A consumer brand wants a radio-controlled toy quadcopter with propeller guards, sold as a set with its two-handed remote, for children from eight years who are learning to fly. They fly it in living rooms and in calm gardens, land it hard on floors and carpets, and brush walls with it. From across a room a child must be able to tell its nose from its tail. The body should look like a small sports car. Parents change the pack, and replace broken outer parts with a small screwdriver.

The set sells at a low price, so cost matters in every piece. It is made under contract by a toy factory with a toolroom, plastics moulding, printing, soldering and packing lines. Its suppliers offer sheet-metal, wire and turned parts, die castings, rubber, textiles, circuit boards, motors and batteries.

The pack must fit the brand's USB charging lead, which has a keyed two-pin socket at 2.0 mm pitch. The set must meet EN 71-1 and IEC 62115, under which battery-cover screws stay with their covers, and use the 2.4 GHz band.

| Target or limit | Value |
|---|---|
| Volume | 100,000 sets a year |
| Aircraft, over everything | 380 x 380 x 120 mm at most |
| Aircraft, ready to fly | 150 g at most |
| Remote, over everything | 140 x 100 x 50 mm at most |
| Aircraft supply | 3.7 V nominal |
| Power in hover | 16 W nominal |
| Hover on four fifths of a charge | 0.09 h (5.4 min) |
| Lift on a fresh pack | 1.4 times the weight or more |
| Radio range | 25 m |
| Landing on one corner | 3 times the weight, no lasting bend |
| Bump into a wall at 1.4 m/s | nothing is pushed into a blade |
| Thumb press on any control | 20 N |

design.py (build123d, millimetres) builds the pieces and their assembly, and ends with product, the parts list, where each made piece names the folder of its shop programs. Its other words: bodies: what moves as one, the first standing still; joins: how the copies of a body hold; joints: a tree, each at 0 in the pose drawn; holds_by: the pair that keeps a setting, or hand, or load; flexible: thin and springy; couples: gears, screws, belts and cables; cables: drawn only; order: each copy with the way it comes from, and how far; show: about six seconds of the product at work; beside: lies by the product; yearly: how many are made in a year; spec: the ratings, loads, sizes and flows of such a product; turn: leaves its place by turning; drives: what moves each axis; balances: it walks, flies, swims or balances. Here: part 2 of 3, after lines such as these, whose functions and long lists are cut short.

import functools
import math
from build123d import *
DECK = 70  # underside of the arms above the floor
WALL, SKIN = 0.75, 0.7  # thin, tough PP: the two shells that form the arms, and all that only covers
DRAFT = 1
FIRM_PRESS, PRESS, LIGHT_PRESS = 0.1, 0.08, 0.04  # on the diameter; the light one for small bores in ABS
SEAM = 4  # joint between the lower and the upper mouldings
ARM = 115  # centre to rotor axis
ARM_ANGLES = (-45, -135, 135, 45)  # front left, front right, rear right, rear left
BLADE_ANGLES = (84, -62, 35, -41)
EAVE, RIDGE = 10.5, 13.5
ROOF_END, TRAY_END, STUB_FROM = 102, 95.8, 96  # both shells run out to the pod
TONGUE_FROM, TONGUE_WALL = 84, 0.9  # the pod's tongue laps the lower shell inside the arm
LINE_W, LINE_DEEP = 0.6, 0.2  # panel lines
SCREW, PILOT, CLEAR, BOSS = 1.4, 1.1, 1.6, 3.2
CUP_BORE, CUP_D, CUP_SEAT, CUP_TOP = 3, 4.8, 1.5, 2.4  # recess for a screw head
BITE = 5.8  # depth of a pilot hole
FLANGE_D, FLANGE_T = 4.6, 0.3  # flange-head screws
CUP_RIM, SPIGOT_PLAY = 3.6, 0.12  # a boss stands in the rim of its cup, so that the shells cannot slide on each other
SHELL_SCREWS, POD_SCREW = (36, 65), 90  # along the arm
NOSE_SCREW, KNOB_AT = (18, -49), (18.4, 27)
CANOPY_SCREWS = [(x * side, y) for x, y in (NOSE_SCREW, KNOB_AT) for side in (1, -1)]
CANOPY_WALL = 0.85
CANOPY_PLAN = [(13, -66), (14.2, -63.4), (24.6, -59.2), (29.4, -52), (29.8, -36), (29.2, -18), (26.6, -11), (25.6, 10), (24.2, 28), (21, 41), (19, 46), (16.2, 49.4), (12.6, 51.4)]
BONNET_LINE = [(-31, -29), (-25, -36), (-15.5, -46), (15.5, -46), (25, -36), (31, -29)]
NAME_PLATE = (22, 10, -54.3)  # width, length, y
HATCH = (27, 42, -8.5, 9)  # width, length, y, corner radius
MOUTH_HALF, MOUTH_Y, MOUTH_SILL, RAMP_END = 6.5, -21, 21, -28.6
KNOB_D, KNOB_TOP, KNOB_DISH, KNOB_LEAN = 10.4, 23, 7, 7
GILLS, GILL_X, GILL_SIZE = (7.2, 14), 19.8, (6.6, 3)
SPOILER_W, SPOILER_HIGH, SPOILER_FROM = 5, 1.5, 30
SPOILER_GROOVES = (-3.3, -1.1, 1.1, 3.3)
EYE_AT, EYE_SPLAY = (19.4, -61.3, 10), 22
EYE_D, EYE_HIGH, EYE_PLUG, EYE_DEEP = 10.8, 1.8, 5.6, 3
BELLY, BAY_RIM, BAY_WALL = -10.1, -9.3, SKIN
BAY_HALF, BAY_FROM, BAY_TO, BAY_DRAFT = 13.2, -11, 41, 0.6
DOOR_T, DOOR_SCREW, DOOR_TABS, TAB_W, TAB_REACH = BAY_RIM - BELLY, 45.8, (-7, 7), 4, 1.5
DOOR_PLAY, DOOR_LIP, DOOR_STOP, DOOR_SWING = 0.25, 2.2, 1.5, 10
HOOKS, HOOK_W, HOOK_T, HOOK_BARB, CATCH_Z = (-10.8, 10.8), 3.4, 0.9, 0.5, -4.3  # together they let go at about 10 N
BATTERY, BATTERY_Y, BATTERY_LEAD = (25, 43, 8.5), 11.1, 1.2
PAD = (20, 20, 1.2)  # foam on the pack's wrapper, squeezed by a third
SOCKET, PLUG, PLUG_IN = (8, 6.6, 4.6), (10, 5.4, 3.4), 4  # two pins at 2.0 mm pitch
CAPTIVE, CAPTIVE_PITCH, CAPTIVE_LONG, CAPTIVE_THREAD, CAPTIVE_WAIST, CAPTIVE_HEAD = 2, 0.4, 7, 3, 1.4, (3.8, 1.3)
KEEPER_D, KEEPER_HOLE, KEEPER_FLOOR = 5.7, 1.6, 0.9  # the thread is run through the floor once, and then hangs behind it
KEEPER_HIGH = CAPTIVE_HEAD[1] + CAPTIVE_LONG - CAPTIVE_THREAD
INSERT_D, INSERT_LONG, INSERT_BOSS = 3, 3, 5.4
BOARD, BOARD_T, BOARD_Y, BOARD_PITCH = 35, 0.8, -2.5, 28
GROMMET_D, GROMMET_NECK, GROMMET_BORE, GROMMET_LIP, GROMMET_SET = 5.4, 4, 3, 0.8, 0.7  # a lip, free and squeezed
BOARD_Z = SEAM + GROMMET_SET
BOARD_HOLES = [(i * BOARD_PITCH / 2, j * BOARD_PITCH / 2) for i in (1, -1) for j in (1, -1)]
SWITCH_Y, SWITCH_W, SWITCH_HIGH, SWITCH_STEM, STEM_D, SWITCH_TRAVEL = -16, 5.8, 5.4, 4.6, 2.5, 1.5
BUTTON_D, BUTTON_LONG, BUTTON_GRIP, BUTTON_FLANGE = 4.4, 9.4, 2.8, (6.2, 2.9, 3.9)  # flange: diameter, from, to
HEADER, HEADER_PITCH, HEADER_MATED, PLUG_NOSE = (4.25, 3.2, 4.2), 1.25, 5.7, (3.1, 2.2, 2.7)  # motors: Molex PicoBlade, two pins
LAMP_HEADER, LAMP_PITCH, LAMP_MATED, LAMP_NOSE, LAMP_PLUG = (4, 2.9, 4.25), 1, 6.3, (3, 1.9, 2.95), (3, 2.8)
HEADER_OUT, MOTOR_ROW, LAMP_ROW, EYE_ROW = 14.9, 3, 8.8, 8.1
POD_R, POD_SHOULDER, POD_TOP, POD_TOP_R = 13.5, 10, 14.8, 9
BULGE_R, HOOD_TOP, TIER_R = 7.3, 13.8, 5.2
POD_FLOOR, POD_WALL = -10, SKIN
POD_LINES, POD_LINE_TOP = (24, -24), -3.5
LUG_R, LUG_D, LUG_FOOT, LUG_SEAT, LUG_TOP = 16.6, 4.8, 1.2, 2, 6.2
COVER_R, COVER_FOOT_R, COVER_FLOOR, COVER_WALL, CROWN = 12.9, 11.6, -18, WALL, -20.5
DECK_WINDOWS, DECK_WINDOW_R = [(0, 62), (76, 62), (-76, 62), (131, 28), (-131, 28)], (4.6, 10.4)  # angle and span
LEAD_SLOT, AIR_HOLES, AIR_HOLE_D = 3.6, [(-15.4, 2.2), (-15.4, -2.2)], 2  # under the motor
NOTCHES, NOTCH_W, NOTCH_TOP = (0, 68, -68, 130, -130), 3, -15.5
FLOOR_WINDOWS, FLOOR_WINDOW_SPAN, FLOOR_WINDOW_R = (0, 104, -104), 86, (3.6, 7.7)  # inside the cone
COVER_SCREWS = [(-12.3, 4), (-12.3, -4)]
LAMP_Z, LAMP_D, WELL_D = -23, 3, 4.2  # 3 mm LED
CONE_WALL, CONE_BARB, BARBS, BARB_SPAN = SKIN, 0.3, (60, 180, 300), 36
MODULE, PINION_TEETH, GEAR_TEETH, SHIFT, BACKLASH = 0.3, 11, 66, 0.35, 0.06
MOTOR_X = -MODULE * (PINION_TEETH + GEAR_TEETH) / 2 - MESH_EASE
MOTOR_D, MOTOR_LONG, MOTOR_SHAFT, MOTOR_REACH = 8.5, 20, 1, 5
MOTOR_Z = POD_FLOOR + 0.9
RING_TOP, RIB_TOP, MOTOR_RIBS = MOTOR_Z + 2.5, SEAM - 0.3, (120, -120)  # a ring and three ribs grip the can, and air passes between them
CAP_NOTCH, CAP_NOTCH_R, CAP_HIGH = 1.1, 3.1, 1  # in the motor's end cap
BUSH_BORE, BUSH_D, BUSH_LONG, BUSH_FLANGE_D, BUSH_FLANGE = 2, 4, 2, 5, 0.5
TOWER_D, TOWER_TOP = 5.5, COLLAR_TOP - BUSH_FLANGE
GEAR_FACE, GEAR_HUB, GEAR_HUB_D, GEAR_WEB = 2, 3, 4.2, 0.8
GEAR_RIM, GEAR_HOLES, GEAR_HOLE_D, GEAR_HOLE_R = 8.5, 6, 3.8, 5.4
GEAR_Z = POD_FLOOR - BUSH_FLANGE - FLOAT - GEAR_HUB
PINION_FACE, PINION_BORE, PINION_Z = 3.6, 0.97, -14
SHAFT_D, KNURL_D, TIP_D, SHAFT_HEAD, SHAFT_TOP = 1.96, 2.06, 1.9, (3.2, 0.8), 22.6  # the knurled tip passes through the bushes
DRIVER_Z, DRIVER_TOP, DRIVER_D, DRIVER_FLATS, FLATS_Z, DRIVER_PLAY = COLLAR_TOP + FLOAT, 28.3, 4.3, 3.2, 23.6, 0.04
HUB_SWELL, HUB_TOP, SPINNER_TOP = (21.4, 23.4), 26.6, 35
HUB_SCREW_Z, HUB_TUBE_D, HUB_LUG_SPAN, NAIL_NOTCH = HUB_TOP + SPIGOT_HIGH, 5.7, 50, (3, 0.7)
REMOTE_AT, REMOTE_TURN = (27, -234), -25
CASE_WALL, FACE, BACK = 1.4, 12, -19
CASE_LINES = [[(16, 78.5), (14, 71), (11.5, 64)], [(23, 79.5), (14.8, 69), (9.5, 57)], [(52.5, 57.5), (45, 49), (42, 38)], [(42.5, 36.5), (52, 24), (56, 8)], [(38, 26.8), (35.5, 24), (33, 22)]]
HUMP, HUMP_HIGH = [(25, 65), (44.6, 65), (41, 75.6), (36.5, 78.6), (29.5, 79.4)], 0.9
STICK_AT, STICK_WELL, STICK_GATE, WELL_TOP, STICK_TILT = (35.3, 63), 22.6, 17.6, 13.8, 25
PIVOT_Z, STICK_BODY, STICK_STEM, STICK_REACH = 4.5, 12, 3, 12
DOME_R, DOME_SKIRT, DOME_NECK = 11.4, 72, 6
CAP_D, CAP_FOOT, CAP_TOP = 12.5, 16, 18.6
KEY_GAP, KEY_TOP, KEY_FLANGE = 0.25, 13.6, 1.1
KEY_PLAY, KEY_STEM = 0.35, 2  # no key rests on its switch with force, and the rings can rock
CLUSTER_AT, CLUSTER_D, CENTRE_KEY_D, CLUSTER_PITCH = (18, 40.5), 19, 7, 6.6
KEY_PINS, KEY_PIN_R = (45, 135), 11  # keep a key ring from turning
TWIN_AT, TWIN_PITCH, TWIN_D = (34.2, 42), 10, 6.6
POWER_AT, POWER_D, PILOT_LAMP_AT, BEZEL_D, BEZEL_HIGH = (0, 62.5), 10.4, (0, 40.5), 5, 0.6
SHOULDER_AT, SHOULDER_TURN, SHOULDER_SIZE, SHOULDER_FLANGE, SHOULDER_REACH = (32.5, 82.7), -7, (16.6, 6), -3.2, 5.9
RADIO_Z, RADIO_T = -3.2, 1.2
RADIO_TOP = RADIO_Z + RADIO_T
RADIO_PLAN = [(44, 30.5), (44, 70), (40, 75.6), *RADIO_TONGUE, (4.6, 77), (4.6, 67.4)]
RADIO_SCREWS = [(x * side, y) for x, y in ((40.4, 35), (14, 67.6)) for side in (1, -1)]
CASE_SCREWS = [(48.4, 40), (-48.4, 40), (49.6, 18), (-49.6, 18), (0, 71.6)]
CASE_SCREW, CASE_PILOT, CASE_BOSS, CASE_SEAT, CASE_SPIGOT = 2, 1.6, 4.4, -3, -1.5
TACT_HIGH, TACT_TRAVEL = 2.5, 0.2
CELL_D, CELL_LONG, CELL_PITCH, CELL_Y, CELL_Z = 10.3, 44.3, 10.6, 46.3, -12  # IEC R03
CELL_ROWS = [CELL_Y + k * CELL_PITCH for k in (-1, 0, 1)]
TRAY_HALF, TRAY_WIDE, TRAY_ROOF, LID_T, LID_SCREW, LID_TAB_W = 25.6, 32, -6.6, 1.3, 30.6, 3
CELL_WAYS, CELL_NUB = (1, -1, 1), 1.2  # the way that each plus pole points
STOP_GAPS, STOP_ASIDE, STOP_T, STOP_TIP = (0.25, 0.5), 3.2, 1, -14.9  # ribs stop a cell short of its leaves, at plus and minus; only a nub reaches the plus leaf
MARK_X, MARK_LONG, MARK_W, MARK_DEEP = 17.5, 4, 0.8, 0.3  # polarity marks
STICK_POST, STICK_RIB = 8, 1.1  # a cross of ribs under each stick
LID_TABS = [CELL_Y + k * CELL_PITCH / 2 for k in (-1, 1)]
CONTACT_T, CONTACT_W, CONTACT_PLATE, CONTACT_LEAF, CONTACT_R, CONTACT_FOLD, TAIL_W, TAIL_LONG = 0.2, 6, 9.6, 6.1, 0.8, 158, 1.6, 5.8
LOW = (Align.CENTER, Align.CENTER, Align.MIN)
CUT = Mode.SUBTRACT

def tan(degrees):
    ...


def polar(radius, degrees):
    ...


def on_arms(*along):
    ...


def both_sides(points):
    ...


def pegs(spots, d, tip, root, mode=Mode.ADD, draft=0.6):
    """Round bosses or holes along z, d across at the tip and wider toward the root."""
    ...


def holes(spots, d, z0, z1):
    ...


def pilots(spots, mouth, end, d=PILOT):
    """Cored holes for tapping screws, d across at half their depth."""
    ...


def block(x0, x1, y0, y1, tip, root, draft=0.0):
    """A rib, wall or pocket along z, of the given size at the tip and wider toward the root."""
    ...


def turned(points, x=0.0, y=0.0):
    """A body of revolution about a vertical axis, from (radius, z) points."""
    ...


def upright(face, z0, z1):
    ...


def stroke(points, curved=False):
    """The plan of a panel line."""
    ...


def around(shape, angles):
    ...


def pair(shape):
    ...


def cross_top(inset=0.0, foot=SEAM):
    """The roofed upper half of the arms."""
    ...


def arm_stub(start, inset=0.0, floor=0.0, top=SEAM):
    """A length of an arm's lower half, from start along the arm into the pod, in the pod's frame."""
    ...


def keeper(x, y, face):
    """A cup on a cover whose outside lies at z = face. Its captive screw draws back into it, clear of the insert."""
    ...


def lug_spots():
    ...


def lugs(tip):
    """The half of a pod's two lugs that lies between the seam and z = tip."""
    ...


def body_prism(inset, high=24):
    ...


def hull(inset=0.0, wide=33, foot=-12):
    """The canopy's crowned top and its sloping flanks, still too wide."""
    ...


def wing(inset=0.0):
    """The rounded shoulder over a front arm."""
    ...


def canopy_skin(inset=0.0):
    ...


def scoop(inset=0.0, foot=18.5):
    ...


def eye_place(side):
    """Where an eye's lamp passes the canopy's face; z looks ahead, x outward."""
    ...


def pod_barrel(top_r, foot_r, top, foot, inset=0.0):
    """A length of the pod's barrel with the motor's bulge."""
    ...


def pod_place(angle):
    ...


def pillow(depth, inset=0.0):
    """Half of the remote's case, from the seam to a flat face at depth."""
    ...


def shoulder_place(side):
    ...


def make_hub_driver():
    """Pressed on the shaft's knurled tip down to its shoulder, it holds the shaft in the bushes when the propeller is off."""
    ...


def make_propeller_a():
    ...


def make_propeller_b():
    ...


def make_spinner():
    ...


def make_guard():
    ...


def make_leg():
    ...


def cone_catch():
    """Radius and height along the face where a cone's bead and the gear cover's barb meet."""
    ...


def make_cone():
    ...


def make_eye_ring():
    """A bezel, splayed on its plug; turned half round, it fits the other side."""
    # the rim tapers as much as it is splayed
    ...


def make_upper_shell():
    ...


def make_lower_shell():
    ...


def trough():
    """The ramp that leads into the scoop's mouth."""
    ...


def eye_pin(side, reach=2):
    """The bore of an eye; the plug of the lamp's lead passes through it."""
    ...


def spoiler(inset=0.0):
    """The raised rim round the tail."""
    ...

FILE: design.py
def make_canopy():
    knobs, high = both_sides([KNOB_AT]), KNOB_TOP + 4
    plate_w, plate_long, plate_y = NAME_PLATE
    with BuildSketch() as hatch:
        with Locations((0, HATCH[2])):
            RectangleRounded(HATCH[0] + LINE_W, HATCH[1] + LINE_W, HATCH[3] + LINE_W / 2)
            RectangleRounded(HATCH[0] - LINE_W, HATCH[1] - LINE_W, HATCH[3] - LINE_W / 2, mode=CUT)
    with BuildPart() as lines:
        add([upright(hatch.sketch, EAVE, high), upright(stroke(BONNET_LINE), RIDGE, high)])
        add(canopy_skin(LINE_DEEP), mode=CUT)
    with BuildPart() as plate:
        add(block(-plate_w / 2, plate_w / 2, plate_y - plate_long / 2, plate_y + plate_long / 2, EAVE, high, DRAFT))
        add(hull(0.5), mode=CUT)
    with BuildPart() as pad:
        add(block(-plate_w / 2 - 1, plate_w / 2 + 1, plate_y - plate_long / 2 - 1, plate_y + plate_long / 2 + 1, EAVE, high))
        add(hull(CANOPY_WALL + 0.5), mode=CUT)
    with BuildPart() as gills:
        add([block(side * GILL_X - GILL_SIZE[0] / 2, side * GILL_X + GILL_SIZE[0] / 2, y - GILL_SIZE[1] / 2, y + GILL_SIZE[1] / 2, high, EAVE, DRAFT) for y in GILLS for side in (1, -1)])
        add(hull(-0.6), mode=Mode.INTERSECT)
    with BuildPart() as grooves:
        add([block(x - LINE_W / 2, x + LINE_W / 2, CANOPY_PLAN[-1][1] - SPOILER_W - 2, CANOPY_PLAN[-1][1] + 1, EAVE, high) for x in SPOILER_GROOVES])
        add(hull(LINE_DEEP - SPOILER_HIGH), mode=CUT)
    with BuildPart() as collars:  # a full wall where the flanks run out on the arms
        add(cross_top(-CANOPY_WALL - 0.05, foot=SEAM))
        add(body_prism(0.15), mode=Mode.INTERSECT)
    with BuildPart() as room:
        add([canopy_skin(CANOPY_WALL), spoiler(CANOPY_WALL), scoop(CANOPY_WALL)])
        add(pair(turned([(0, 8), (KNOB_D / 2 + 0.45, 8), (KNOB_D / 2 - CANOPY_WALL, KNOB_TOP - 1.6), (0, KNOB_TOP - 1.6)], *knobs[1])))
        add([pad.part, block(-9, 9, RAMP_END - 1, MOUTH_Y, MOUTH_SILL - CANOPY_WALL, high)], mode=CUT)
        add(pair(block(EYE_AT[0] - 3.6, EYE_AT[0] + 3.6, EYE_AT[1] - 5, EYE_AT[1] + EYE_DEEP + 0.3, EYE_AT[2] - 3.6, high, 0.6)), mode=CUT)
    with BuildPart() as nose_boss:
        pegs([NOSE_SCREW], BOSS, CUP_TOP, high)
        add(block(0, 2 * NOSE_SCREW[0], NOSE_SCREW[1] - BOSS, NOSE_SCREW[1] + BOSS, 0, RIDGE) + wing(CANOPY_WALL / 2), mode=Mode.INTERSECT)
    with BuildPart() as part:
        add(canopy_skin())
        add([lines.part, plate.part], mode=CUT)
        add([scoop(), spoiler(), gills.part, collars.part])
        add([trough(), grooves.part], mode=CUT)
        pegs(knobs, KNOB_D, KNOB_TOP, 9, draft=KNOB_LEAN)
        add([turned([(0, KNOB_TOP - 0.2), (1.6, KNOB_TOP - 0.35), (KNOB_DISH / 2 - 0.7, KNOB_TOP - 0.8), (KNOB_DISH / 2 - 0.3, KNOB_TOP - 0.8), (KNOB_DISH / 2, KNOB_TOP + 0.1), (0, KNOB_TOP + 0.1)], *spot) for spot in knobs], mode=CUT)
        add([eye_place(side) * Rot(0, EYE_SPLAY, 0) * Pos(0, 0, -12) * Solid.make_cone(EYE_D / 2 - 1.1, EYE_D / 2 - 0.4, 12) for side in (1, -1)])
        add(room.part, mode=CUT)
        add([eye_pin(1), eye_pin(-1), cross_top(-0.05, foot=SEAM - 1)], mode=CUT)
        # screw bosses
        add(pair(nose_boss.part))
        pegs(knobs, BOSS, CUP_TOP, KNOB_TOP - 1.3)
        pilots(CANOPY_SCREWS, CUP_TOP, CUP_TOP + BITE)
    return part.part


def hook_windows():
    """Through these the mould forms the undersides of the door's barbs."""
    face = BAY_TO + BAY_WALL + DOOR_PLAY
    return [block(x - HOOK_W / 2 - 0.15, x + HOOK_W / 2 + 0.15, face - 1.1, face + 0.06, CATCH_Z + 0.4, BELLY - 0.1) for x in HOOKS]


def door_hook():
    """A sprung leg behind the bay, with a barb that goes on at 30 degrees and comes off at 60."""
    wall = BAY_TO + BAY_WALL + 0.05
    face, barb, top = BAY_TO + BAY_WALL + DOOR_PLAY, wall - HOOK_BARB, CATCH_Z + 1.8
    under = [(y, CATCH_Z + 0.02 + (wall - y) * tan(30)) for y in (face, barb)]
    with BuildPart() as part:
        with BuildSketch(Plane.YZ):
            Polygon((face + 0.06, BAY_RIM), *under, (barb, under[1][1] + 0.2), (barb + 1.3 * tan(30), top), (face + HOOK_T - 0.1, top), (face + HOOK_T + 0.06, BAY_RIM), align=None)
        extrude(amount=HOOK_W, both=True)
        add(block(-HOOK_W / 2, HOOK_W / 2, BAY_TO - 1, DOOR_SCREW, top, BAY_RIM, 0.6), mode=Mode.INTERSECT)
    return part.part


def make_battery_door():
    """Two tabs hold its front and two hooks its rear; the screw only locks it."""
    lip, front, rear = BAY_HALF + BAY_WALL + DOOR_PLAY, BAY_FROM - BAY_WALL + DOOR_PLAY, BAY_TO + BAY_WALL + DOOR_PLAY + HOOK_T + 0.5
    with BuildPart() as part:
        with BuildSketch(Plane.XY.offset(BELLY)):
            with Locations((0, (front + rear) / 2)):
                RectangleRounded(2 * (lip + DOOR_T), rear - front, 1)
            with Locations((0, DOOR_SCREW - 2)):
                SlotCenterToCenter(4, KEEPER_D + 1.2, rotation=90)
        extrude(amount=DOOR_T)
        add(pair(block(lip, lip + DOOR_T, front + 1, rear - 1, BAY_RIM + DOOR_LIP, BAY_RIM)))
        add([block(x - TAB_W / 2, x + TAB_W / 2, BAY_FROM - BAY_WALL - TAB_REACH, BAY_FROM + 0.3, BAY_RIM, BAY_RIM + DOOR_T) for x in DOOR_TABS])
        add([block(-6, 6, y - 0.4, y + 0.4, BELLY - 0.3, BELLY + 0.1, 10) for y in (BAY_TO - 9, BAY_TO - 6.5, BAY_TO - 4)])
        # a stop inside the bay opposite each hook keeps the door from sliding back off its bars
        add([block(x - HOOK_W / 2, x + HOOK_W / 2, BAY_TO - 1, BAY_TO, BAY_RIM + DOOR_STOP, BAY_RIM, DRAFT) for x in HOOKS])
        add(hook_windows(), mode=CUT)
        add([Pos(x, 0) * door_hook() for x in HOOKS])
        keeper(0, DOOR_SCREW, BELLY)
    return part.part


def make_power_button():
    """Its flange keeps it inside the chin."""
    bore, (flange_d, low, high) = (STEM_D - LIGHT_PRESS) / 2, BUTTON_FLANGE
    with BuildPart() as part:
        with BuildSketch(Plane.XZ):
            Polygon((0, 0), (BUTTON_D / 2 - 0.5, 0), (BUTTON_D / 2 - 0.04, 0.4), (BUTTON_D / 2, low), (flange_d / 2, low), (flange_d / 2, high), (BUTTON_D / 2 + 0.12, high), (BUTTON_D / 2 + 0.05, BUTTON_LONG),
                    (bore + 0.05, BUTTON_LONG), (bore, BUTTON_LONG - 0.3), (bore, BUTTON_LONG - BUTTON_GRIP),
                    (bore - 0.25, BUTTON_LONG - BUTTON_GRIP), (bore - 0.32, 1.1), (0, 1.1), align=None)
        revolve(axis=Axis.Z)
    return part.part


# ---- Pods
def sector(points, span):
    """A part of a body of revolution, centred on +x."""
    with BuildPart() as part:
        with BuildSketch(Plane.XZ.rotated((0, 0, -span / 2))):
            Polygon(*points, align=None)
        revolve(axis=Axis.Z, revolution_arc=span)
    return part.part


def wedge(inner, outer, span, z0, z1):
    return sector([(inner, z0), (outer, z0), (outer, z1), (inner, z1)], span)


def make_pod_housing():
    motor, screw, foot_r = [(MOTOR_X, 0)], [(POD_SCREW - ARM, 0)], POD_R - (SEAM - POD_FLOOR) * tan(DRAFT)
    seat, bore = (BUSH_D - PRESS) / 2, (MOTOR_D - FIRM_PRESS) / 2
    with BuildPart() as part:
        # tongue that lies in the lower shell and over its last cup; one screw draws both shells onto it
        add([arm_stub(STUB_FROM), arm_stub(TONGUE_FROM, WALL + 0.15, WALL)])
        add(arm_stub(TONGUE_FROM - 1, WALL + 0.15 + TONGUE_WALL, WALL + TONGUE_WALL, SEAM + 1), mode=CUT)
        pegs(screw, CUP_D + 2 * TONGUE_WALL, CUP_TOP + TONGUE_WALL, WALL + 0.3, draft=1)
        pegs(screw, CUP_D + SPIGOT_PLAY, CUP_TOP, 0, CUT, draft=2)
        holes(screw, CLEAR, 0, SEAM)
        add(pod_barrel(POD_R, foot_r, SEAM, POD_FLOOR))
        add(around(turned([(foot_r - LINE_DEEP, POD_FLOOR - 0.1), (POD_R + 1, POD_FLOOR - 0.1), (POD_R + 1, POD_LINE_TOP), (foot_r - LINE_DEEP + 0.12, POD_LINE_TOP)]) & block(0, 2 * POD_R, -LINE_W, LINE_W, POD_LINE_TOP, POD_FLOOR - 1, DRAFT), POD_LINES), mode=CUT)
        # lugs: the guard's screws pass through them into the upper shell
        add(lugs(LUG_FOOT))
        add(pod_barrel(POD_R, foot_r, SEAM, MOTOR_Z - POD_WALL, POD_WALL), mode=CUT)
        pegs(lug_spots(), BOSS + SPIGOT_PLAY, LUG_SEAT, SEAM + 1, CUT, draft=2)
        holes(lug_spots(), CLEAR, 0, SEAM)
        # shaft tower, and the motor's ring and ribs, on a spoked deck
        pegs([(0, 0)], TOWER_D, TOWER_TOP, MOTOR_Z - 0.3)
        pegs(motor, MOTOR_D + 2 * POD_WALL, RING_TOP, MOTOR_Z - 0.3)
        add(block(MOTOR_X, 0, -POD_WALL / 2, POD_WALL / 2, RIB_TOP, MOTOR_Z - 0.3, 0.6))
        add([Pos(MOTOR_X, 0) * rib for rib in around(block(0, BULGE_R - 0.5, -POD_WALL / 2, POD_WALL / 2, RIB_TOP, MOTOR_Z - 0.3, 0.6), MOTOR_RIBS)])
        add(turned([(0, POD_FLOOR - 1), (2.2, POD_FLOOR - 1), (2.3, MOTOR_Z), (bore, MOTOR_Z), (bore, RIB_TOP - 1), (bore + 0.4, RIB_TOP), (0, RIB_TOP)], MOTOR_X), mode=CUT)
        waist = seat - (TOWER_TOP - BUSH_LONG - SEAM) * tan(0.6)
        add(turned([(0, POD_FLOOR), (seat + 0.15, POD_FLOOR), (seat, POD_FLOOR + 0.3), (seat, POD_FLOOR + BUSH_LONG + 0.3), (waist, SEAM),
                    (seat, TOWER_TOP - BUSH_LONG - 0.3), (seat, TOWER_TOP - 0.3), (seat + 0.15, TOWER_TOP), (0, TOWER_TOP)]), mode=CUT)
        add([Rot(0, 0, angle) * wedge(*DECK_WINDOW_R, span, POD_FLOOR - 1, MOTOR_Z + 1) for angle, span in DECK_WINDOWS], mode=CUT)
        # the lamp's plug passes this slot before the motor is in; then its leads stay in the slot's end
        add(block(MOTOR_X - BULGE_R + POD_WALL + 0.55, MOTOR_X, -LEAD_SLOT / 2, LEAD_SLOT / 2, POD_FLOOR - 0.1, RING_TOP + 0.1, 0.6), mode=CUT)
        # lip and bosses for the gear cover
        add(wedge(COVER_R - 2 * POD_WALL - 0.2, COVER_R - POD_WALL - 0.2, 230, POD_FLOOR - 0.7, POD_FLOOR + 0.3))
        pegs(COVER_SCREWS, BOSS - 0.2, COVER_FLOOR + COVER_WALL, POD_FLOOR + 0.3)
        pilots(COVER_SCREWS, COVER_FLOOR + COVER_WALL, COVER_FLOOR + COVER_WALL + BITE)
    return part.part


def notches():
    return around(block(COVER_FOOT_R - 1.2, COVER_R + 1, -NOTCH_W / 2, NOTCH_W / 2, NOTCH_TOP, CROWN - 1, DRAFT), NOTCHES)


def barb_windows():
    """Through these the mould forms the ramps of the barbs that hold a cone."""
    _, (neck, _), _, (_, barb_z) = cone_catch()
    return around(wedge(neck, neck + 0.85, BARB_SPAN + 2, barb_z, COVER_FLOOR + COVER_WALL + 0.1), BARBS)


def make_gear_cover():
    _, (neck, _), under_bead, (barb, barb_z) = cone_catch()
    floor = COVER_FLOOR + COVER_WALL
    floor_r = COVER_R + (COVER_FOOT_R - COVER_R) * (COVER_FLOOR - POD_FLOOR) / (CROWN - POD_FLOOR)
    with BuildPart() as part:
        add(pod_barrel(COVER_R, COVER_FOOT_R, POD_FLOOR, CROWN))
        add(pod_barrel(COVER_R, floor_r, POD_FLOOR, COVER_FLOOR, COVER_WALL), mode=CUT)
        holes([(0, 0)], 2 * (COVER_FOOT_R - COVER_WALL), CROWN - 1, COVER_FLOOR)
        holes([(MOTOR_X, 0)], 2 * (BULGE_R - COVER_WALL - 0.45), CROWN - 1, COVER_FLOOR)
        add([*notches(), *barb_windows()], mode=CUT)
        # barbed spigot for the cone, well for the lamp, and a channel that keeps its leads from the gear
        add(turned([(neck - COVER_WALL, floor - 0.3), (neck, floor - 0.3), (neck, CROWN), (neck - COVER_WALL, CROWN)]))
        add(around(sector([(neck - 0.2, under_bead[1]), under_bead, (barb, barb_z), (barb, barb_z - 0.4), (neck, CROWN + 0.1), (neck - 0.2, CROWN + 0.1)], BARB_SPAN), BARBS))
        add([block(-8, -5.5, side * 1.15, side * (1.15 + COVER_WALL), floor + 1.5, floor - 0.3) for side in (1, -1)])
        pegs([(0, 0)], WELL_D + 2 * COVER_WALL, LAMP_Z - 2.6, floor - 0.3)
        pegs([(0, 0)], WELL_D, LAMP_Z - 1, floor + 0.1, CUT)
        holes([(0, 0)], LAMP_D - PRESS, LAMP_Z - 3, LAMP_Z)
        holes(COVER_SCREWS, CLEAR, CROWN, floor + 0.1)
        holes(AIR_HOLES, AIR_HOLE_D, CROWN, floor + 0.1)
        add(around(wedge(*FLOOR_WINDOW_R, FLOOR_WINDOW_SPAN, COVER_FLOOR - 0.1, floor + 0.1), FLOOR_WINDOWS), mode=CUT)
    return part.part


# ---- Drive
def gear_outline(teeth, shift):
    """Involute teeth of 20 degrees, one of them centred on -x."""
    pitch_r = MODULE * teeth / 2
    base_r, tip_r, root_r = pitch_r * math.cos(math.radians(20)), pitch_r + MODULE * (1 + shift), pitch_r - MODULE * (1.25 - shift)

    def half_angle(r):
        roll = math.acos(base_r / max(r, base_r))
        thick = MODULE * (math.pi / 2 + 2 * shift * tan(20)) - BACKLASH / 2
        return math.degrees(thick / (2 * pitch_r) + tan(20) - math.radians(20) - math.tan(roll) + roll)

    start = max(base_r, root_r)
    radii = (start, (start + tip_r) / 2, tip_r)
    edges = []
    for k in range(teeth):
        middle = 180 + 360 * k / teeth
        up, down = ([polar(r, middle + way * half_angle(r)) for r in radii] for way in (-1, 1))
        foot, heel, next_foot = (polar(root_r, a) for a in (middle - half_angle(start), middle + half_angle(start), middle + 360 / teeth - half_angle(start)))
        edges += [Edge.make_three_point_arc(*up), Edge.make_line(up[2], down[2]), Edge.make_three_point_arc(*reversed(down)), Edge.make_line(heel, next_foot)]
        if start > root_r:
            edges += [Edge.make_line(foot, up[0]), Edge.make_line(down[0], heel)]
    return Face(Wire(edges))


def make_main_gear():
    with BuildPart() as part:
        extrude(gear_outline(GEAR_TEETH, -SHIFT), amount=GEAR_FACE, dir=(0, 0, 1))
        holes([(0, 0)], 2 * GEAR_RIM, GEAR_WEB, GEAR_FACE + 1)
        pegs([(0, 0)], GEAR_HUB_D, GEAR_HUB, 0.4, draft=1)
        holes([polar(GEAR_HOLE_R, 360 * k / GEAR_HOLES) for k in range(GEAR_HOLES)], GEAR_HOLE_D, -1, GEAR_FACE)
        add(turned([(0, 0), (1.2, 0), (1, 0.3), (1, GEAR_HUB), (0, GEAR_HUB)]), mode=CUT)
    return part.part


def make_pinion():
    bore = PINION_BORE / 2
    with BuildPart() as part:
        extrude(gear_outline(PINION_TEETH, SHIFT), amount=PINION_FACE, dir=(0, 0, 1))
        add(turned([(0, 0), (bore, 0), (bore, PINION_FACE - 0.3), (bore + 0.12, PINION_FACE), (0, PINION_FACE)]), mode=CUT)
    return part.part


def shaft_profile(journal):
    """Radius and height, from the underside of the head; z = 0 is the face that carries the gear."""
    (head_d, head_high), neck, top = SHAFT_HEAD, DRIVER_Z - GEAR_Z, SHAFT_TOP - GEAR_Z
    return [(0, -head_high), (head_d / 2 - 0.25, -head_high), (head_d / 2, -head_high + 0.25), (head_d / 2, 0), (KNURL_D / 2, 0), (KNURL_D / 2, GEAR_HUB - 0.5), (journal / 2, GEAR_HUB - 0.3),
            (journal / 2, neck + 0.2), (TIP_D / 2, neck + 0.5), (TIP_D / 2, top - 0.3), (TIP_D / 2 - 0.2, top), (0, top)]


def make_rotor_shaft():
    with BuildPart() as part:
        with BuildSketch(Plane.XZ):
            Polygon(*shaft_profile(SHAFT_D), align=None)
        revolve(axis=Axis.Z)
    return part.part


def header_spots(row=None):
    """Place and turn of the sockets on the flight board: one row for the four arms, or those of the eyes. The lamps' sockets have their solder tabs toward the edge."""
    if row is None:
        return [((side * EYE_ROW, -HEADER_OUT), 180) for side in (1, -1)]
    return [((math.copysign(HEADER_OUT, x), math.copysign(row, y)), math.copysign(90, y if row == MOTOR_ROW else -x)) for x, y in on_arms(1)]


def make_flight_board():
    with BuildPart() as part:
        with BuildSketch():
            RectangleRounded(BOARD, BOARD, 2)
            with Locations(*BOARD_HOLES):
                Circle(GROMMET_NECK / 2, mode=CUT)
        extrude(amount=BOARD_T)
    return part.part


# ---- Remote
UNDER_FACE = FACE - CASE_WALL
KEY_FOOT, KEY_REST = RADIO_TOP + TACT_HIGH, UNDER_FACE - KEY_PLAY
CENTRE_KEY_REST = KEY_REST - KEY_FLANGE - KEY_PLAY
KEY_SPOTS = [POWER_AT, *[(side * CLUSTER_AT[0] + dx, CLUSTER_AT[1] + dy) for side in (1, -1) for dx, dy in ((0, 0), *[polar(CLUSTER_PITCH, a) for a in range(0, 360, 90)])],
             *[(side * TWIN_AT[0], TWIN_AT[1] + way * TWIN_PITCH / 2) for side in (1, -1) for way in (1, -1)]]


def shoulder_windows():
    long, wide = SHOULDER_SIZE
    return [shoulder_place(side) * block(-long / 2 - KEY_GAP, long / 2 + KEY_GAP, -4, 3, -wide / 2 - KEY_GAP, wide / 2 + KEY_GAP) for side in (1, -1)]


def face_openings():
    with BuildSketch() as plan:
        with Locations(*both_sides([STICK_AT])):
            RectangleRounded(STICK_GATE, STICK_GATE, 5.5)
        with Locations(*both_sides([CLUSTER_AT])):
            Circle(CLUSTER_D / 2 + KEY_GAP)
        with Locations(*both_sides([TWIN_AT])):
            SlotCenterToCenter(TWIN_PITCH, TWIN_D + 2 * KEY_GAP, rotation=90)
        with Locations(POWER_AT):
            Circle(POWER_D / 2 + KEY_GAP)
        with Locations(PILOT_LAMP_AT):
            Circle(LAMP_D / 2 + KEY_GAP)
    return [upright(face, UNDER_FACE - 0.1, WELL_TOP + 1) for face in plan.faces()]


def make_remote_front():
    sticks = both_sides([STICK_AT])
    pins = [(x + dx, y + dy) for x, y in both_sides([CLUSTER_AT]) for dx, dy in (polar(KEY_PIN_R, a) for a in KEY_PINS)]
    with BuildPart() as lines:
        add([solid for points in CASE_LINES for solid in pair(upright(stroke(points, curved=True), 3, WELL_TOP))])
        add(pillow(FACE, 0.3), mode=CUT)
    with BuildPart() as humps:
        add(pair(upright(Face(Wire.make_polygon(HUMP)), 3, WELL_TOP)))
        add(pillow(FACE, -HUMP_HIGH), mode=Mode.INTERSECT)
    with BuildPart() as part:
        add(pillow(FACE))
        add(lines.part, mode=CUT)
        add(humps.part)
        pegs(sticks, STICK_WELL, WELL_TOP, 7, draft=12)
        pegs([PILOT_LAMP_AT], BEZEL_D, FACE + BEZEL_HIGH, FACE - 0.5, draft=20)
        add(pillow(FACE, CASE_WALL), mode=CUT)
        pegs(sticks, STICK_GATE + 1, WELL_TOP - 1.2, 8.5, CUT, draft=22)
        add([*face_openings(), *shoulder_windows()], mode=CUT)
        # screw bosses and the key rings' pins
        pegs(CASE_SCREWS, CASE_BOSS, CASE_SPIGOT, UNDER_FACE + 0.5)
        pilots(CASE_SCREWS, CASE_SPIGOT, UNDER_FACE - 1.5, CASE_PILOT - 0.05)
        pegs(pins, 1.5, UNDER_FACE - 2.6, UNDER_FACE + 0.3, draft=1)
    return part.part


def cell_tray(grow=0.0):
    """The pocket for three cells; with grow, the box round it."""
    x, y0, y1 = TRAY_HALF + grow, CELL_Y - TRAY_WIDE / 2 - grow, CELL_Y + TRAY_WIDE / 2 + grow
    return block(-x, x, y0, y1, TRAY_ROOF + grow, BACK - 0.1, 0.6)


def lid_plan(grow, slide=0.0):
    left, right = -TRAY_HALF - 1.2 - grow, LID_SCREW + KEEPER_D / 2 + 0.7 + grow + slide
    with BuildSketch() as plan:
        with Locations(((left + right) / 2, CELL_Y)):
            RectangleRounded(right - left, TRAY_WIDE + 1.8 + 2 * grow, 1.2 + grow)
    return plan.sketch


def lid_pocket(grow=0.0):
    """Room for the cup of the lid's screw to slide in; with grow, the box round it."""
    half = KEEPER_D / 2 + 0.2 + grow
    return block(LID_SCREW - half, LID_SCREW + half + TAB_REACH + 0.2, CELL_Y - half, CELL_Y + half, BACK + KEEPER_HIGH + grow, BACK, 0.6)


def lid_notches():
    return [block(-TRAY_HALF - 1.4, -TRAY_HALF + 1, y - LID_TAB_W / 2 - 0.2, y + LID_TAB_W / 2 + 0.2, BACK + LID_T + 2.6, BACK - 0.1, DRAFT) for y in LID_TABS]


def tail_slots():
    return [block(side * (TRAY_HALF - 1), side * TRAY_HALF, y - TAIL_W / 2 - 0.2, y + TAIL_W / 2 + 0.2, TRAY_ROOF, TRAY_ROOF + 1.3) for y in CELL_ROWS for side in (1, -1)]

def cell_stops():
    """A rib on each side of each contact."""
    ends = [(way * pole, CELL_LONG / 2 + gap - nub, y) for y, way in zip(CELL_ROWS, CELL_WAYS) for pole, gap, nub in zip((1, -1), STOP_GAPS, (CELL_NUB, 0))]
    return [block(way * x, way * (TRAY_HALF + 0.3), y + side * STOP_ASIDE, y + side * (STOP_ASIDE + STOP_T), STOP_TIP, TRAY_ROOF + 0.3, 0.6) for way, x, y in ends for side in (1, -1)]


def polarity_marks():
    with BuildSketch() as plan:
        for y, way in zip(CELL_ROWS, CELL_WAYS):
            with Locations((MARK_X, y), (-MARK_X, y)):
                Rectangle(MARK_LONG, MARK_W)
            with Locations((way * MARK_X, y)):
                Rectangle(MARK_W, MARK_LONG)
    return [upright(face, TRAY_ROOF - 0.1, TRAY_ROOF + MARK_DEEP) for face in plan.faces()]


def make_remote_back():
    floor, seat = BACK + CASE_WALL, BACK + KEEPER_HIGH
    with BuildPart() as room:
        add(pillow(BACK, CASE_WALL))
        add([cell_tray(1.2), lid_pocket(1.2), upright(lid_plan(1.3, TAB_REACH + 0.2), BACK, BACK + LID_T + 1.2)], mode=CUT)
    with BuildPart() as part:
        add(pillow(BACK))
        add([room.part, *shoulder_windows()], mode=CUT)
        add([Pos(*spot) * rib for spot in both_sides([STICK_AT]) for rib in around(block(-STICK_POST / 2, STICK_POST / 2, -STICK_RIB / 2, STICK_RIB / 2, RADIO_Z, floor - 0.5, 0.6), (0, 90))])
        add([cell_tray(), upright(lid_plan(0.15, TAB_REACH + 0.2), BACK - 1, BACK + LID_T), lid_pocket(), *lid_notches()], mode=CUT)
        add([block(-14, 14, y - 0.5, y + 0.5, TRAY_ROOF - 2.6, TRAY_ROOF + 0.3, DRAFT) for y in LID_TABS])
        add(cell_stops())
        add([*tail_slots(), *polarity_marks()], mode=CUT)
        pegs([(LID_SCREW, CELL_Y)], INSERT_BOSS, seat + INSERT_LONG + 2, seat + 0.6)
        holes([(LID_SCREW, CELL_Y)], INSERT_D, seat - 1, seat + INSERT_LONG + 1)
        # posts and ribs under the board
        pegs(RADIO_SCREWS, CASE_BOSS, RADIO_Z, floor - 0.5)
        pilots(RADIO_SCREWS, RADIO_Z, RADIO_Z - 5.8, CASE_PILOT - 0.05)
        pegs(RADIO_SCREWS, CASE_BOSS - 2, RADIO_Z - 7, BACK - 1, CUT)
        add([block(side * CLUSTER_AT[0] - 0.5, side * CLUSTER_AT[0] + 0.5, CELL_ROWS[0] - 3, CELL_ROWS[2] + 4, RADIO_Z, TRAY_ROOF + 0.9, DRAFT) for side in (1, -1)])
        add(block(-4, 4, POWER_AT[1] - 1.5, POWER_AT[1] - 0.5, RADIO_Z, TRAY_ROOF + 0.9, DRAFT))
        # wells for the case screws, which take the front's bosses
        pegs(CASE_SCREWS, CASE_BOSS + 2.2, 0, floor - 0.3)
        pegs(CASE_SCREWS, CASE_BOSS - 0.2, CASE_SEAT, BACK - 1, CUT)
        holes(CASE_SCREWS, CASE_BOSS + 0.15, CASE_SPIGOT, 1)
        holes(CASE_SCREWS, CASE_SCREW + 0.3, CASE_SEAT - 1, 0)
    return part.part


def make_cell_lid():
    hook, edge = BACK + LID_T + 1.25, -TRAY_HALF - 1.2
    with BuildPart() as part:
        add(upright(lid_plan(0), BACK, BACK + LID_T))
        add([block(edge, edge + 1.1, y - LID_TAB_W / 2, y + LID_TAB_W / 2, hook + 1.1, BACK + 1, 0.6) for y in LID_TABS])
        add([block(edge - TAB_REACH, edge + 0.5, y - LID_TAB_W / 2, y + LID_TAB_W / 2, hook + 1.1, hook) for y in LID_TABS])
        add([block(x - 0.5, x + 0.5, CELL_ROWS[0] - 3, CELL_ROWS[2] + 3, CELL_Z - CELL_D / 2 - 0.1, BACK + 1) for x in (-12, 12)])
        keeper(LID_SCREW, CELL_Y, BACK)
    return part.part


def round_key(d, flange_top, wall):
    """A hollow key on a flange, with a pin that reaches its switch."""
    foot = flange_top - KEY_FLANGE
    with BuildPart() as part:
        with BuildSketch(Plane.XZ):
            with BuildLine():
                Polyline((d / 2 - 0.06, KEY_TOP - 0.6), (d / 2, flange_top), (d / 2 + 1, flange_top), (d / 2 + 1, foot), (d / 2 - wall, foot), (d / 2 - wall - 0.1, KEY_TOP - 1.5), (KEY_STEM / 2 + 0.15, KEY_TOP - 1.2), (KEY_STEM / 2, KEY_FOOT), (0, KEY_FOOT), (0, KEY_TOP))
                TangentArc((0, KEY_TOP), (d / 2 - 0.06, KEY_TOP - 0.6), tangent=(1, 0))
            make_face()
        revolve(axis=Axis.Z)
    return part.part


def make_power_key():
    return round_key(POWER_D, KEY_REST, 1.1)


def make_centre_key():
    return round_key(CENTRE_KEY_D, CENTRE_KEY_REST, 1)


def make_key_ring():
    """Four keys in one; it rocks on its four switches."""
    inner, outer, top = CENTRE_KEY_D / 2 + KEY_GAP, CLUSTER_D / 2, KEY_REST
    foot = top - KEY_FLANGE
    with BuildPart() as part:
        with BuildSketch(Plane.XZ):
            Polygon((inner, foot), (inner + 0.06, KEY_TOP - 0.6), (outer - 0.6, KEY_TOP), (outer - 0.06, KEY_TOP - 0.5), (outer, top), (outer + 1.3, top), (outer + 1.3, foot), (outer - 1.1, foot), (outer - 1.2, KEY_TOP - 1.8), (inner + 1.2, KEY_TOP - 2), (inner + 1.1, foot), align=None)
        revolve(axis=Axis.Z)
        add(around(block(0, outer + 0.5, -0.4, 0.4, KEY_TOP - 0.85, KEY_TOP + 1, 10), range(45, 360, 90)), mode=CUT)
        pegs([polar(CLUSTER_PITCH, a) for a in range(0, 360, 90)], KEY_STEM, KEY_FOOT, KEY_TOP - 1.2)
        holes([polar(KEY_PIN_R, a) for a in KEY_PINS], 1.9, foot - 1, top + 0.1)
    return part.part


def make_twin_key():
    ends, top = [(0, TWIN_PITCH / 2), (0, -TWIN_PITCH / 2)], KEY_REST
    with BuildPart() as part:
        with BuildSketch(Plane.XY.offset(top - KEY_FLANGE)):
            SlotCenterToCenter(TWIN_PITCH, TWIN_D + 2, rotation=90)
        extrude(amount=KEY_FLANGE)
        with BuildSketch(Plane.XY.offset(top)):
            SlotCenterToCenter(TWIN_PITCH, TWIN_D, rotation=90)
        extrude(amount=FACE - top)
        add([turned([(0, top), (TWIN_D / 2 - 0.1, top), (TWIN_D / 2 - 0.2, KEY_TOP - 0.5), (TWIN_D / 2 - 0.8, KEY_TOP), (0, KEY_TOP + 0.2)], *spot) for spot in ends])
        pegs(ends, TWIN_D - 2.4, KEY_TOP - 1.1, top - 2, CUT, draft=1)
        pegs(ends, KEY_STEM, KEY_FOOT, KEY_TOP - 0.6)
    return part.part


def make_shoulder_key():
    """z is the way that it stands out of the case."""
    (long, wide), flange = SHOULDER_SIZE, SHOULDER_FLANGE
    with BuildPart() as part:
        with BuildSketch(Plane.XZ):
            with BuildLine():
                Polyline((long / 2, 0.2), (long / 2, flange), (-long / 2, flange), (-long / 2, 0.2))
                ThreePointArc((-long / 2, 0.2), (0, 1.3), (long / 2, 0.2))
            make_face()
        extrude(amount=wide / 2 + 1, both=True)
        add(block(-long / 2 + 0.1, long / 2 - 0.1, -wide / 2 + 0.1, wide / 2 - 0.1, 1.5, flange, DRAFT), mode=Mode.INTERSECT)
        add(block(-long / 2 - 1.1, long / 2 + 1.1, -wide / 2, wide / 2, flange, flange - KEY_FLANGE))
        add(block(-long / 2 + 1.2, long / 2 - 1.2, -wide / 2 + 1.1, wide / 2 - 1.1, -0.6, flange - 2, DRAFT), mode=CUT)
        add(block(-0.6, 0.6, -wide / 2 + 1.3, wide / 2 - 1.3, -SHOULDER_REACH, flange - KEY_FLANGE + 0.1))
        add(block(-0.6, 0.6, -wide / 2 + 0.5, wide / 2 - 0.5, flange - KEY_FLANGE, -0.2, 0.6))
    return part.part


def make_thumb_stick():
    """Dome, neck and cap; the dome is wider than its gate, so it stays in the case. Its origin is the pivot."""
    bore, neck, inner, cap = (STICK_STEM - LIGHT_PRESS) / 2, DOME_NECK / 2, DOME_R - 1, CAP_D / 2
    rim = Vector(polar(DOME_R, 90 - DOME_SKIRT))
    shoulder, root = (neck, math.sqrt(DOME_R**2 - neck**2)), (neck - 0.4, math.sqrt(inner**2 - (neck - 0.4) ** 2))
    with BuildPart() as part:
        with BuildSketch(Plane.XZ):
            with BuildLine():
                RadiusArc(rim, shoulder, -DOME_R)
                Polyline(shoulder, (neck, CAP_FOOT - 0.9), (neck + 0.5, CAP_FOOT - 0.3), (cap, CAP_FOOT), (cap - 0.1, CAP_TOP - 0.5), (cap - 0.6, CAP_TOP), (cap - 1.4, CAP_TOP), (1.2, CAP_TOP - 0.45), (0.8, CAP_TOP - 0.7), (0, CAP_TOP - 0.7),
                         (0, CAP_FOOT + 0.4), (bore - 0.36, CAP_FOOT + 0.4), (bore - 0.3, STICK_REACH), (bore, STICK_REACH), (bore, STICK_REACH - 2.7), (bore + 0.2, STICK_REACH - 3), (neck - 0.45, STICK_REACH - 3), root)
                RadiusArc(root, (math.sqrt(inner**2 - rim.Y**2), rim.Y), inner)
                Line((math.sqrt(inner**2 - rim.Y**2), rim.Y), rim)
            make_face()
        revolve(axis=Axis.Z)
    return part.part


def make_cell_contact():
    """It lies flat on z = 0 with its shoulders on y = 0, its tail toward -y and its leaf folded back above."""
    centre, lean = Vector(CONTACT_PLATE, CONTACT_T + CONTACT_R), Vector(polar(CONTACT_LEAF, CONTACT_FOLD))
    outside, inside = ([centre + Vector(polar(r, a - 90)) for a in (0, CONTACT_FOLD / 2, CONTACT_FOLD)] for r in (CONTACT_R + CONTACT_T, CONTACT_R))
    with BuildPart() as part:
        with BuildSketch(Plane.YZ):
            with BuildLine():
                ThreePointArc(*outside)
                Polyline(outside[2], outside[2] + lean, inside[2] + lean, inside[2])
                ThreePointArc(*inside)
                Polyline(inside[0], (0, CONTACT_T), (0, 0), outside[0])
            make_face()
        extrude(amount=CONTACT_W / 2, both=True)
        add(block(-TAIL_W / 2, TAIL_W / 2, -TAIL_LONG, 0, 0, CONTACT_T))
    return part.part


def make_remote_board():
    with BuildPart() as part:
        with BuildSketch():
            Polygon(*both_sides(RADIO_PLAN), align=None)
            fillet(vertices(), 1)
            with Locations(*RADIO_SCREWS):
                Circle(CASE_SCREW / 2 + 0.1, mode=CUT)
            with Locations(*[(side * (TRAY_HALF - CONTACT_T / 2), y) for y in CELL_ROWS for side in (1, -1)]):
                Circle(TAIL_W / 2 + 0.1, mode=CUT)
        extrude(amount=RADIO_T)
    return part.part


# ---- Bought parts, to their catalogue sizes
def make_tapping_screw(d, length):
    head, high = 1.9 * d, 0.83 * d
    with BuildPart() as part:
        add(turned([(0, -length), (0.1 * d, -length), (d / 2, 0.8 * d - length), (d / 2, 0), (head / 2, 0), (head / 2, 0.58 * high), (0.35 * head, high), (0, high)]))
        add(around(block(-0.45 * d, 0.45 * d, -0.12 * d, 0.12 * d, 0.45 * high, 2 * high), (0, 90)), mode=CUT)
    return part.part


def make_flange_screw():
    with BuildPart() as part:
        add(make_tapping_screw(SCREW, 5))
        pegs([(0, 0)], FLANGE_D, 0, FLANGE_T, draft=0)
    return part.part


def make_captive_screw():
    (head_d, head_high), thread = CAPTIVE_HEAD, CAPTIVE_THREAD - CAPTIVE_LONG
    with BuildPart() as part:
        add(turned([(0, -CAPTIVE_LONG), (CAPTIVE / 2 - 0.25, -CAPTIVE_LONG), (CAPTIVE / 2, 0.25 - CAPTIVE_LONG), (CAPTIVE / 2, thread), (CAPTIVE_WAIST / 2, thread), (CAPTIVE_WAIST / 2, 0),
                    (head_d / 2, 0), (head_d / 2, 0.6 * head_high), (0.35 * head_d, head_high), (0, head_high)]))
        add(around(block(-0.9, 0.9, -0.24, 0.24, 0.4 * head_high, 2 * head_high), (0, 90)), mode=CUT)
    return part.part


def make_insert():
    with BuildPart() as part:
        pegs([(0, 0)], INSERT_D, -INSERT_LONG, 0, draft=0)
        holes([(0, 0)], CAPTIVE, -INSERT_LONG, 0)
    return part.part


def make_bush():
    """z = 0 is the face of the flange that lies on the tower."""
    bore, outside = BUSH_BORE / 2, BUSH_D / 2
    with BuildPart() as part:
        add(turned([(bore, -BUSH_LONG), (outside - 0.15, -BUSH_LONG), (outside, 0.15 - BUSH_LONG), (outside, 0), (BUSH_FLANGE_D / 2, 0), (BUSH_FLANGE_D / 2, BUSH_FLANGE), (bore, BUSH_FLANGE)]))
    return part.part


def make_lamp():
    with BuildPart() as part:
        pegs([(0, 0)], 3.8, 0, 1, draft=0)
        pegs([(0, 0)], LAMP_D, 1, 3.66, draft=0)
        with Locations((0, 0, 3.66)):
            Sphere(LAMP_D / 2)
        with Locations((1.25, 0, -2), (-1.25, 0, -2)):
            Box(0.5, 0.5, 4)
    return part.part


def make_motor():
    """Can and end cap; z = 0 is the face that the shaft leaves, toward -z."""
    with BuildPart() as part:
        add(turned([(MOTOR_SHAFT / 2 + 0.02, 0), (MOTOR_D / 2 - 0.3, 0), (MOTOR_D / 2, 0.3), (MOTOR_D / 2, MOTOR_LONG - CAP_HIGH), (MOTOR_D / 2 - 0.2, MOTOR_LONG - CAP_HIGH), (MOTOR_D / 2 - 0.2, MOTOR_LONG), (0, MOTOR_LONG), (0, MOTOR_LONG - 3), (MOTOR_SHAFT / 2 + 0.02, MOTOR_LONG - 3)]))
        add(block(CAP_NOTCH_R, MOTOR_D, -CAP_NOTCH / 2, CAP_NOTCH / 2, MOTOR_LONG - CAP_HIGH, MOTOR_LONG), mode=CUT)
        with Locations((-1.5, 1.2, MOTOR_LONG), (-1.5, -1.2, MOTOR_LONG)):
            Box(1.2, 1, 1, align=LOW)
    return part.part


def make_motor_shaft():
    with BuildPart() as part:
        pegs([(0, 0)], MOTOR_SHAFT, -MOTOR_REACH, MOTOR_LONG - 3.05, draft=0)
    return part.part


def make_grommet():
    with BuildPart() as part:
        add(turned([(GROMMET_BORE / 2, -GROMMET_LIP), (GROMMET_D / 2, -GROMMET_LIP), (GROMMET_D / 2, 0), (GROMMET_NECK / 2, 0), (GROMMET_NECK / 2, BOARD_T), (GROMMET_D / 2, BOARD_T), (GROMMET_D / 2, BOARD_T + GROMMET_LIP), (GROMMET_BORE / 2, BOARD_T + GROMMET_LIP)]))
    return part.part


def make_battery():
    with BuildPart() as part:
        Box(*BATTERY, align=LOW)
        fillet(part.edges().filter_by(Axis.Y), 1.5)
    return part.part


def make_battery_pad():
    with BuildPart() as part:
        Box(*PAD, align=LOW)
    return part.part


def keyed(size, along, less=0.0):
    """The nose of a plug, with two corners cut so that it goes in one way round."""
    with BuildPart() as part:
        Box(*(v if axis == along else v - less for v, axis in zip(size, (Axis.X, Axis.Y, Axis.Z))))
        chamfer(part.edges().filter_by(along).group_by(Axis.Z if along == Axis.X else Axis.Y)[-1], 0.6)
    return part.part


def make_battery_plug():
    return keyed(PLUG, Axis.X)


def make_lead_socket():
    with BuildPart() as part:
        Box(*SOCKET)
        add(Pos(PLUG_IN - (SOCKET[0] + PLUG[0]) / 2, 0, 0) * keyed(PLUG, Axis.X, LIGHT_PRESS), mode=CUT)
    return part.part


def upright_socket(size, nose):
    with BuildPart() as part:
        Box(*size, align=LOW)
        add(Pos(0, 0, size[2] - nose[2] / 2) * keyed(nose, Axis.Z, LIGHT_PRESS), mode=CUT)
    return part.part


def upright_plug(grip, nose, mouth, top):
    """As it sits in its socket."""
    with BuildPart() as part:
        with Locations((0, 0, mouth)):
            Box(*grip, top - mouth, align=LOW)
        add(Pos(0, 0, mouth - nose[2] / 2) * keyed(nose, Axis.Z))
    return part.part


def make_board_socket():
    return upright_socket(HEADER, PLUG_NOSE)


def make_lead_plug():
    return upright_plug(HEADER[:2], PLUG_NOSE, HEADER[2], HEADER_MATED)


def make_lamp_socket():
    return upright_socket(LAMP_HEADER, LAMP_NOSE)


def make_lamp_plug():
    return upright_plug(LAMP_PLUG, LAMP_NOSE, LAMP_HEADER[2], LAMP_MATED)


def make_switch_body():
    """It hangs under z = 0."""
    with BuildPart() as part:
        add(block(-SWITCH_W / 2, SWITCH_W / 2, -SWITCH_W / 2, SWITCH_W / 2, -SWITCH_HIGH, 0))
        holes([(0, 0)], STEM_D + 0.1, -SWITCH_HIGH, -3 + SWITCH_TRAVEL)
    return part.part


def make_switch_stem():
    with BuildPart() as part:
        pegs([(0, 0)], STEM_D, -SWITCH_HIGH - SWITCH_STEM, -3, draft=0)
    return part.part


def make_key_switch():
    with BuildPart() as part:
        Box(4.2, 3.2, TACT_HIGH - 0.7, align=LOW)
        with BuildSketch(Plane.XY.offset(1 - TACT_TRAVEL)):
            SlotOverall(3.06, 2.06)
        extrude(amount=TACT_HIGH, mode=CUT)
    return part.part


def make_key_plunger():
    with BuildPart() as part:
        with BuildSketch(Plane.XY.offset(1)):
            SlotOverall(3, 2)
        extrude(amount=TACT_HIGH - 1)
    return part.part


def make_side_switch():
    """Its plunger ends on y = 0."""
    with BuildPart() as part:
        add(block(-1.75, 1.75, -3.55, -0.65, 0, 1.35))
        add(block(-0.9, 0.9, -1.5 - TACT_TRAVEL, 0, 0.15, 1.2), mode=CUT)
    return part.part


def make_side_plunger():
    with BuildPart() as part:
        add(block(-0.85, 0.85, -1.5, 0, 0.2, 1.15))
    return part.part


def make_pilot_lamp():
    high = UNDER_FACE - 0.3 - RADIO_TOP
    with BuildPart() as part:
        pegs([(0, 0)], 4, 0, high, draft=0)
        pegs([(0, 0)], LAMP_D, high, high + 1.4, draft=0)
        with Locations((0, 0, high + 1.4)):
            Sphere(LAMP_D / 2)
    return part.part


def make_stick_base():
    """Frame and two potentiometers; its origin is the pivot."""
    half, foot = STICK_BODY / 2, RADIO_TOP - PIVOT_Z
    with BuildPart() as part:
        add([block(-half, half, -half, half, foot, 2.5), block(half, half + 2.6, -4, 4, foot, 2), block(-4, 4, half, half + 2.6, foot, 2)])
        Cylinder(3.25, STICK_BODY - 2, rotation=(0, 90, 0), mode=CUT)
        add(block(-half + 1, half - 1, -3, 3, 1, 3, 20), mode=CUT)
    return part.part


def make_stick_cradle():
    with BuildPart() as part:
        Cylinder(3.2, STICK_BODY - 2.1, rotation=(0, 90, 0))
        add(block(-3.7, 3.7, -STICK_STEM / 2 - 0.05, STICK_STEM / 2 + 0.05, -4, 4), mode=CUT)
        Cylinder(0.85, 7, rotation=(90, 0, 0), mode=CUT)
    return part.part


def make_stick_lever():
    with BuildPart() as part:
        Cylinder(2.2, STICK_STEM, rotation=(90, 0, 0))
        Cylinder(0.8, 6, rotation=(90, 0, 0))
        Cylinder(STICK_STEM / 2, STICK_REACH, align=LOW)
    return part.part


def make_cell():
    with BuildPart() as part:
        add(turned([(0, 0), (CELL_D / 2 - 0.4, 0), (CELL_D / 2, 0.5), (CELL_D / 2, CELL_LONG - 1.7), (CELL_D / 2 - 0.4, CELL_LONG - CELL_NUB), (1.85, CELL_LONG - CELL_NUB), (1.85, CELL_LONG), (0, CELL_LONG)]))
    return part.part


def make_aerial():
    with BuildPart() as part:
        with BuildLine(Plane.YZ) as path:
            FilletPolyline((0, 0), (0, 8.8), (22, 8.8), radius=2.5)
        with BuildSketch():
            Circle(0.4)
        sweep(path=path.wire())
    return part.part


if __name__ == "__main__":
    air = Pos(0, 0, DECK)
    arms = [air * Rot(0, 0, a) for a in ARM_ANGLES]
    pods = [air * pod_place(a) for a in ARM_ANGLES]
    hubs = [pod * Rot(0, 0, blade - arm) for pod, arm, blade in zip(pods, ARM_ANGLES, BLADE_ANGLES)]
    eyes = [air * eye_place(side) for side in (1, -1)]
    board = air * Pos(0, BOARD_Y, BOARD_Z)
    switch = air * Pos(0, SWITCH_Y, BOARD_Z)
    headers = [board * Pos(*spot, BOARD_T) * Rot(0, 0, turn) for spot, turn in header_spots(MOTOR_ROW)]
    lamp_headers = [board * Pos(*spot, BOARD_T) * Rot(0, 0, turn) for row in (LAMP_ROW, None) for spot, turn in header_spots(row)]
    remote = Pos(*REMOTE_AT) * Rot(0, 0, REMOTE_TURN) * Rot(90, 0, 0)
    sticks = [remote * Pos(side * STICK_AT[0], STICK_AT[1], PIVOT_Z) * Rot(0, 0, turn) for side, turn in ((1, 0), (-1, 90))]
    under_keys = [remote * Pos(x, y, RADIO_TOP) for x, y in KEY_SPOTS]
    under_shoulders = [remote * shoulder_place(side) * Pos(0, -SHOULDER_REACH, RADIO_TOP) for side in (1, -1)]
    up = Rot(180, 0, 0)

    housing, cover, cone, lamp, guard, leg = make_pod_housing(), make_gear_cover(), make_cone(), make_lamp(), make_guard(), make_leg()
    motor, motor_shaft, pinion, gear, shaft, bush = make_motor(), make_motor_shaft(), make_pinion(), make_main_gear(), make_rotor_shaft(), make_bush()
    propeller_a, propeller_b, spinner, eye_ring, grommet = make_propeller_a(), make_propeller_b(), make_spinner(), make_eye_ring(), make_grommet()
    board_socket, lead_plug, lamp_socket, lamp_plug, driver = make_board_socket(), make_lead_plug(), make_lamp_socket(), make_lamp_plug(), make_hub_driver()
    long_screw, short_screw, captive_screw, insert = make_tapping_screw(SCREW, 6), make_tapping_screw(SCREW, 5), make_captive_screw(), make_insert()
    flange_screw, case_screw, radio_screw = make_flange_screw(), make_tapping_screw(CASE_SCREW, 8), make_tapping_screw(CASE_SCREW, 6)
    stick_base, stick_cradle, stick_lever, thumb_stick = make_stick_base(), make_stick_cradle(), make_stick_lever(), make_thumb_stick()
    key_ring, centre_key, twin_key, shoulder_key = make_key_ring(), make_centre_key(), make_twin_key(), make_shoulder_key()
    key_switch, key_plunger, side_switch, side_plunger = make_key_switch(), make_key_plunger(), make_side_switch(), make_side_plunger()
    contact, cell = make_cell_contact(), make_cell()

    assembly = Compound(children=[
        air * make_lower_shell(),  # Lower shell-1
        air * make_upper_shell(),  # Upper shell-1
        air * make_canopy(),  # Canopy-1
        *[eye * eye_ring for eye in eyes],  # Eye ring
        *[eye * Pos(0, 0, -EYE_DEEP - 1) * Rot(0, 0, 90) * lamp for eye in eyes],  # Eye lamp
        *[arm * Pos(along, 0, CUP_SEAT) * up * short_screw for along in SHELL_SCREWS for arm in arms],  # Shell screw
        *[arm * Pos(POD_SCREW, 0, CUP_SEAT) * up * long_screw for arm in arms],  # Pod screw
        *[air * Pos(x, y, CUP_SEAT) * up * short_screw for x, y in CANOPY_SCREWS],  # Canopy screw
        *[pod * housing for pod in pods],  # Pod housing
        *[pod * end * bush for end in (Pos(0, 0, POD_FLOOR) * up, Pos(0, 0, TOWER_TOP)) for pod in pods],  # Bush
        *[pod * Pos(MOTOR_X, 0, MOTOR_Z) * motor for pod in pods],  # Motor
        *[pod * Pos(MOTOR_X, 0, MOTOR_Z) * motor_shaft for pod in pods],  # Motor shaft
        *[pod * Pos(MOTOR_X, 0, PINION_Z) * pinion for pod in pods],  # Pinion
        *[pod * Pos(0, 0, GEAR_Z) * gear for pod in pods],  # Main gear
        *[hub * Pos(0, 0, GEAR_Z) * shaft for hub in hubs],  # Rotor shaft
        *[hub * driver for hub in hubs],  # Hub driver
        *[hub * propeller_a for hub in hubs[1::2]],  # Propeller A
        *[hub * propeller_b for hub in hubs[0::2]],  # Propeller B
        *[hub * Pos(0, 0, HUB_SCREW_Z) * short_screw for hub in hubs],  # Hub screw
        *[hub * Pos(0, 0, HUB_TOP) * spinner for hub in hubs],  # Spinner
        *[pod * cover for pod in pods],  # Gear cover
        *[pod * Pos(x, y, COVER_FLOOR) * up * short_screw for pod in pods for x, y in COVER_SCREWS],  # Cover screw
        *[pod * Pos(0, 0, LAMP_Z) * Rot(0, 0, 90) * up * lamp for pod in pods[:2]],  # Blue lamp
        *[pod * Pos(0, 0, LAMP_Z) * Rot(0, 0, 90) * up * lamp for pod in pods[2:]],  # Green lamp
        *[pod * cone for pod in pods[:2]],  # Blue cone
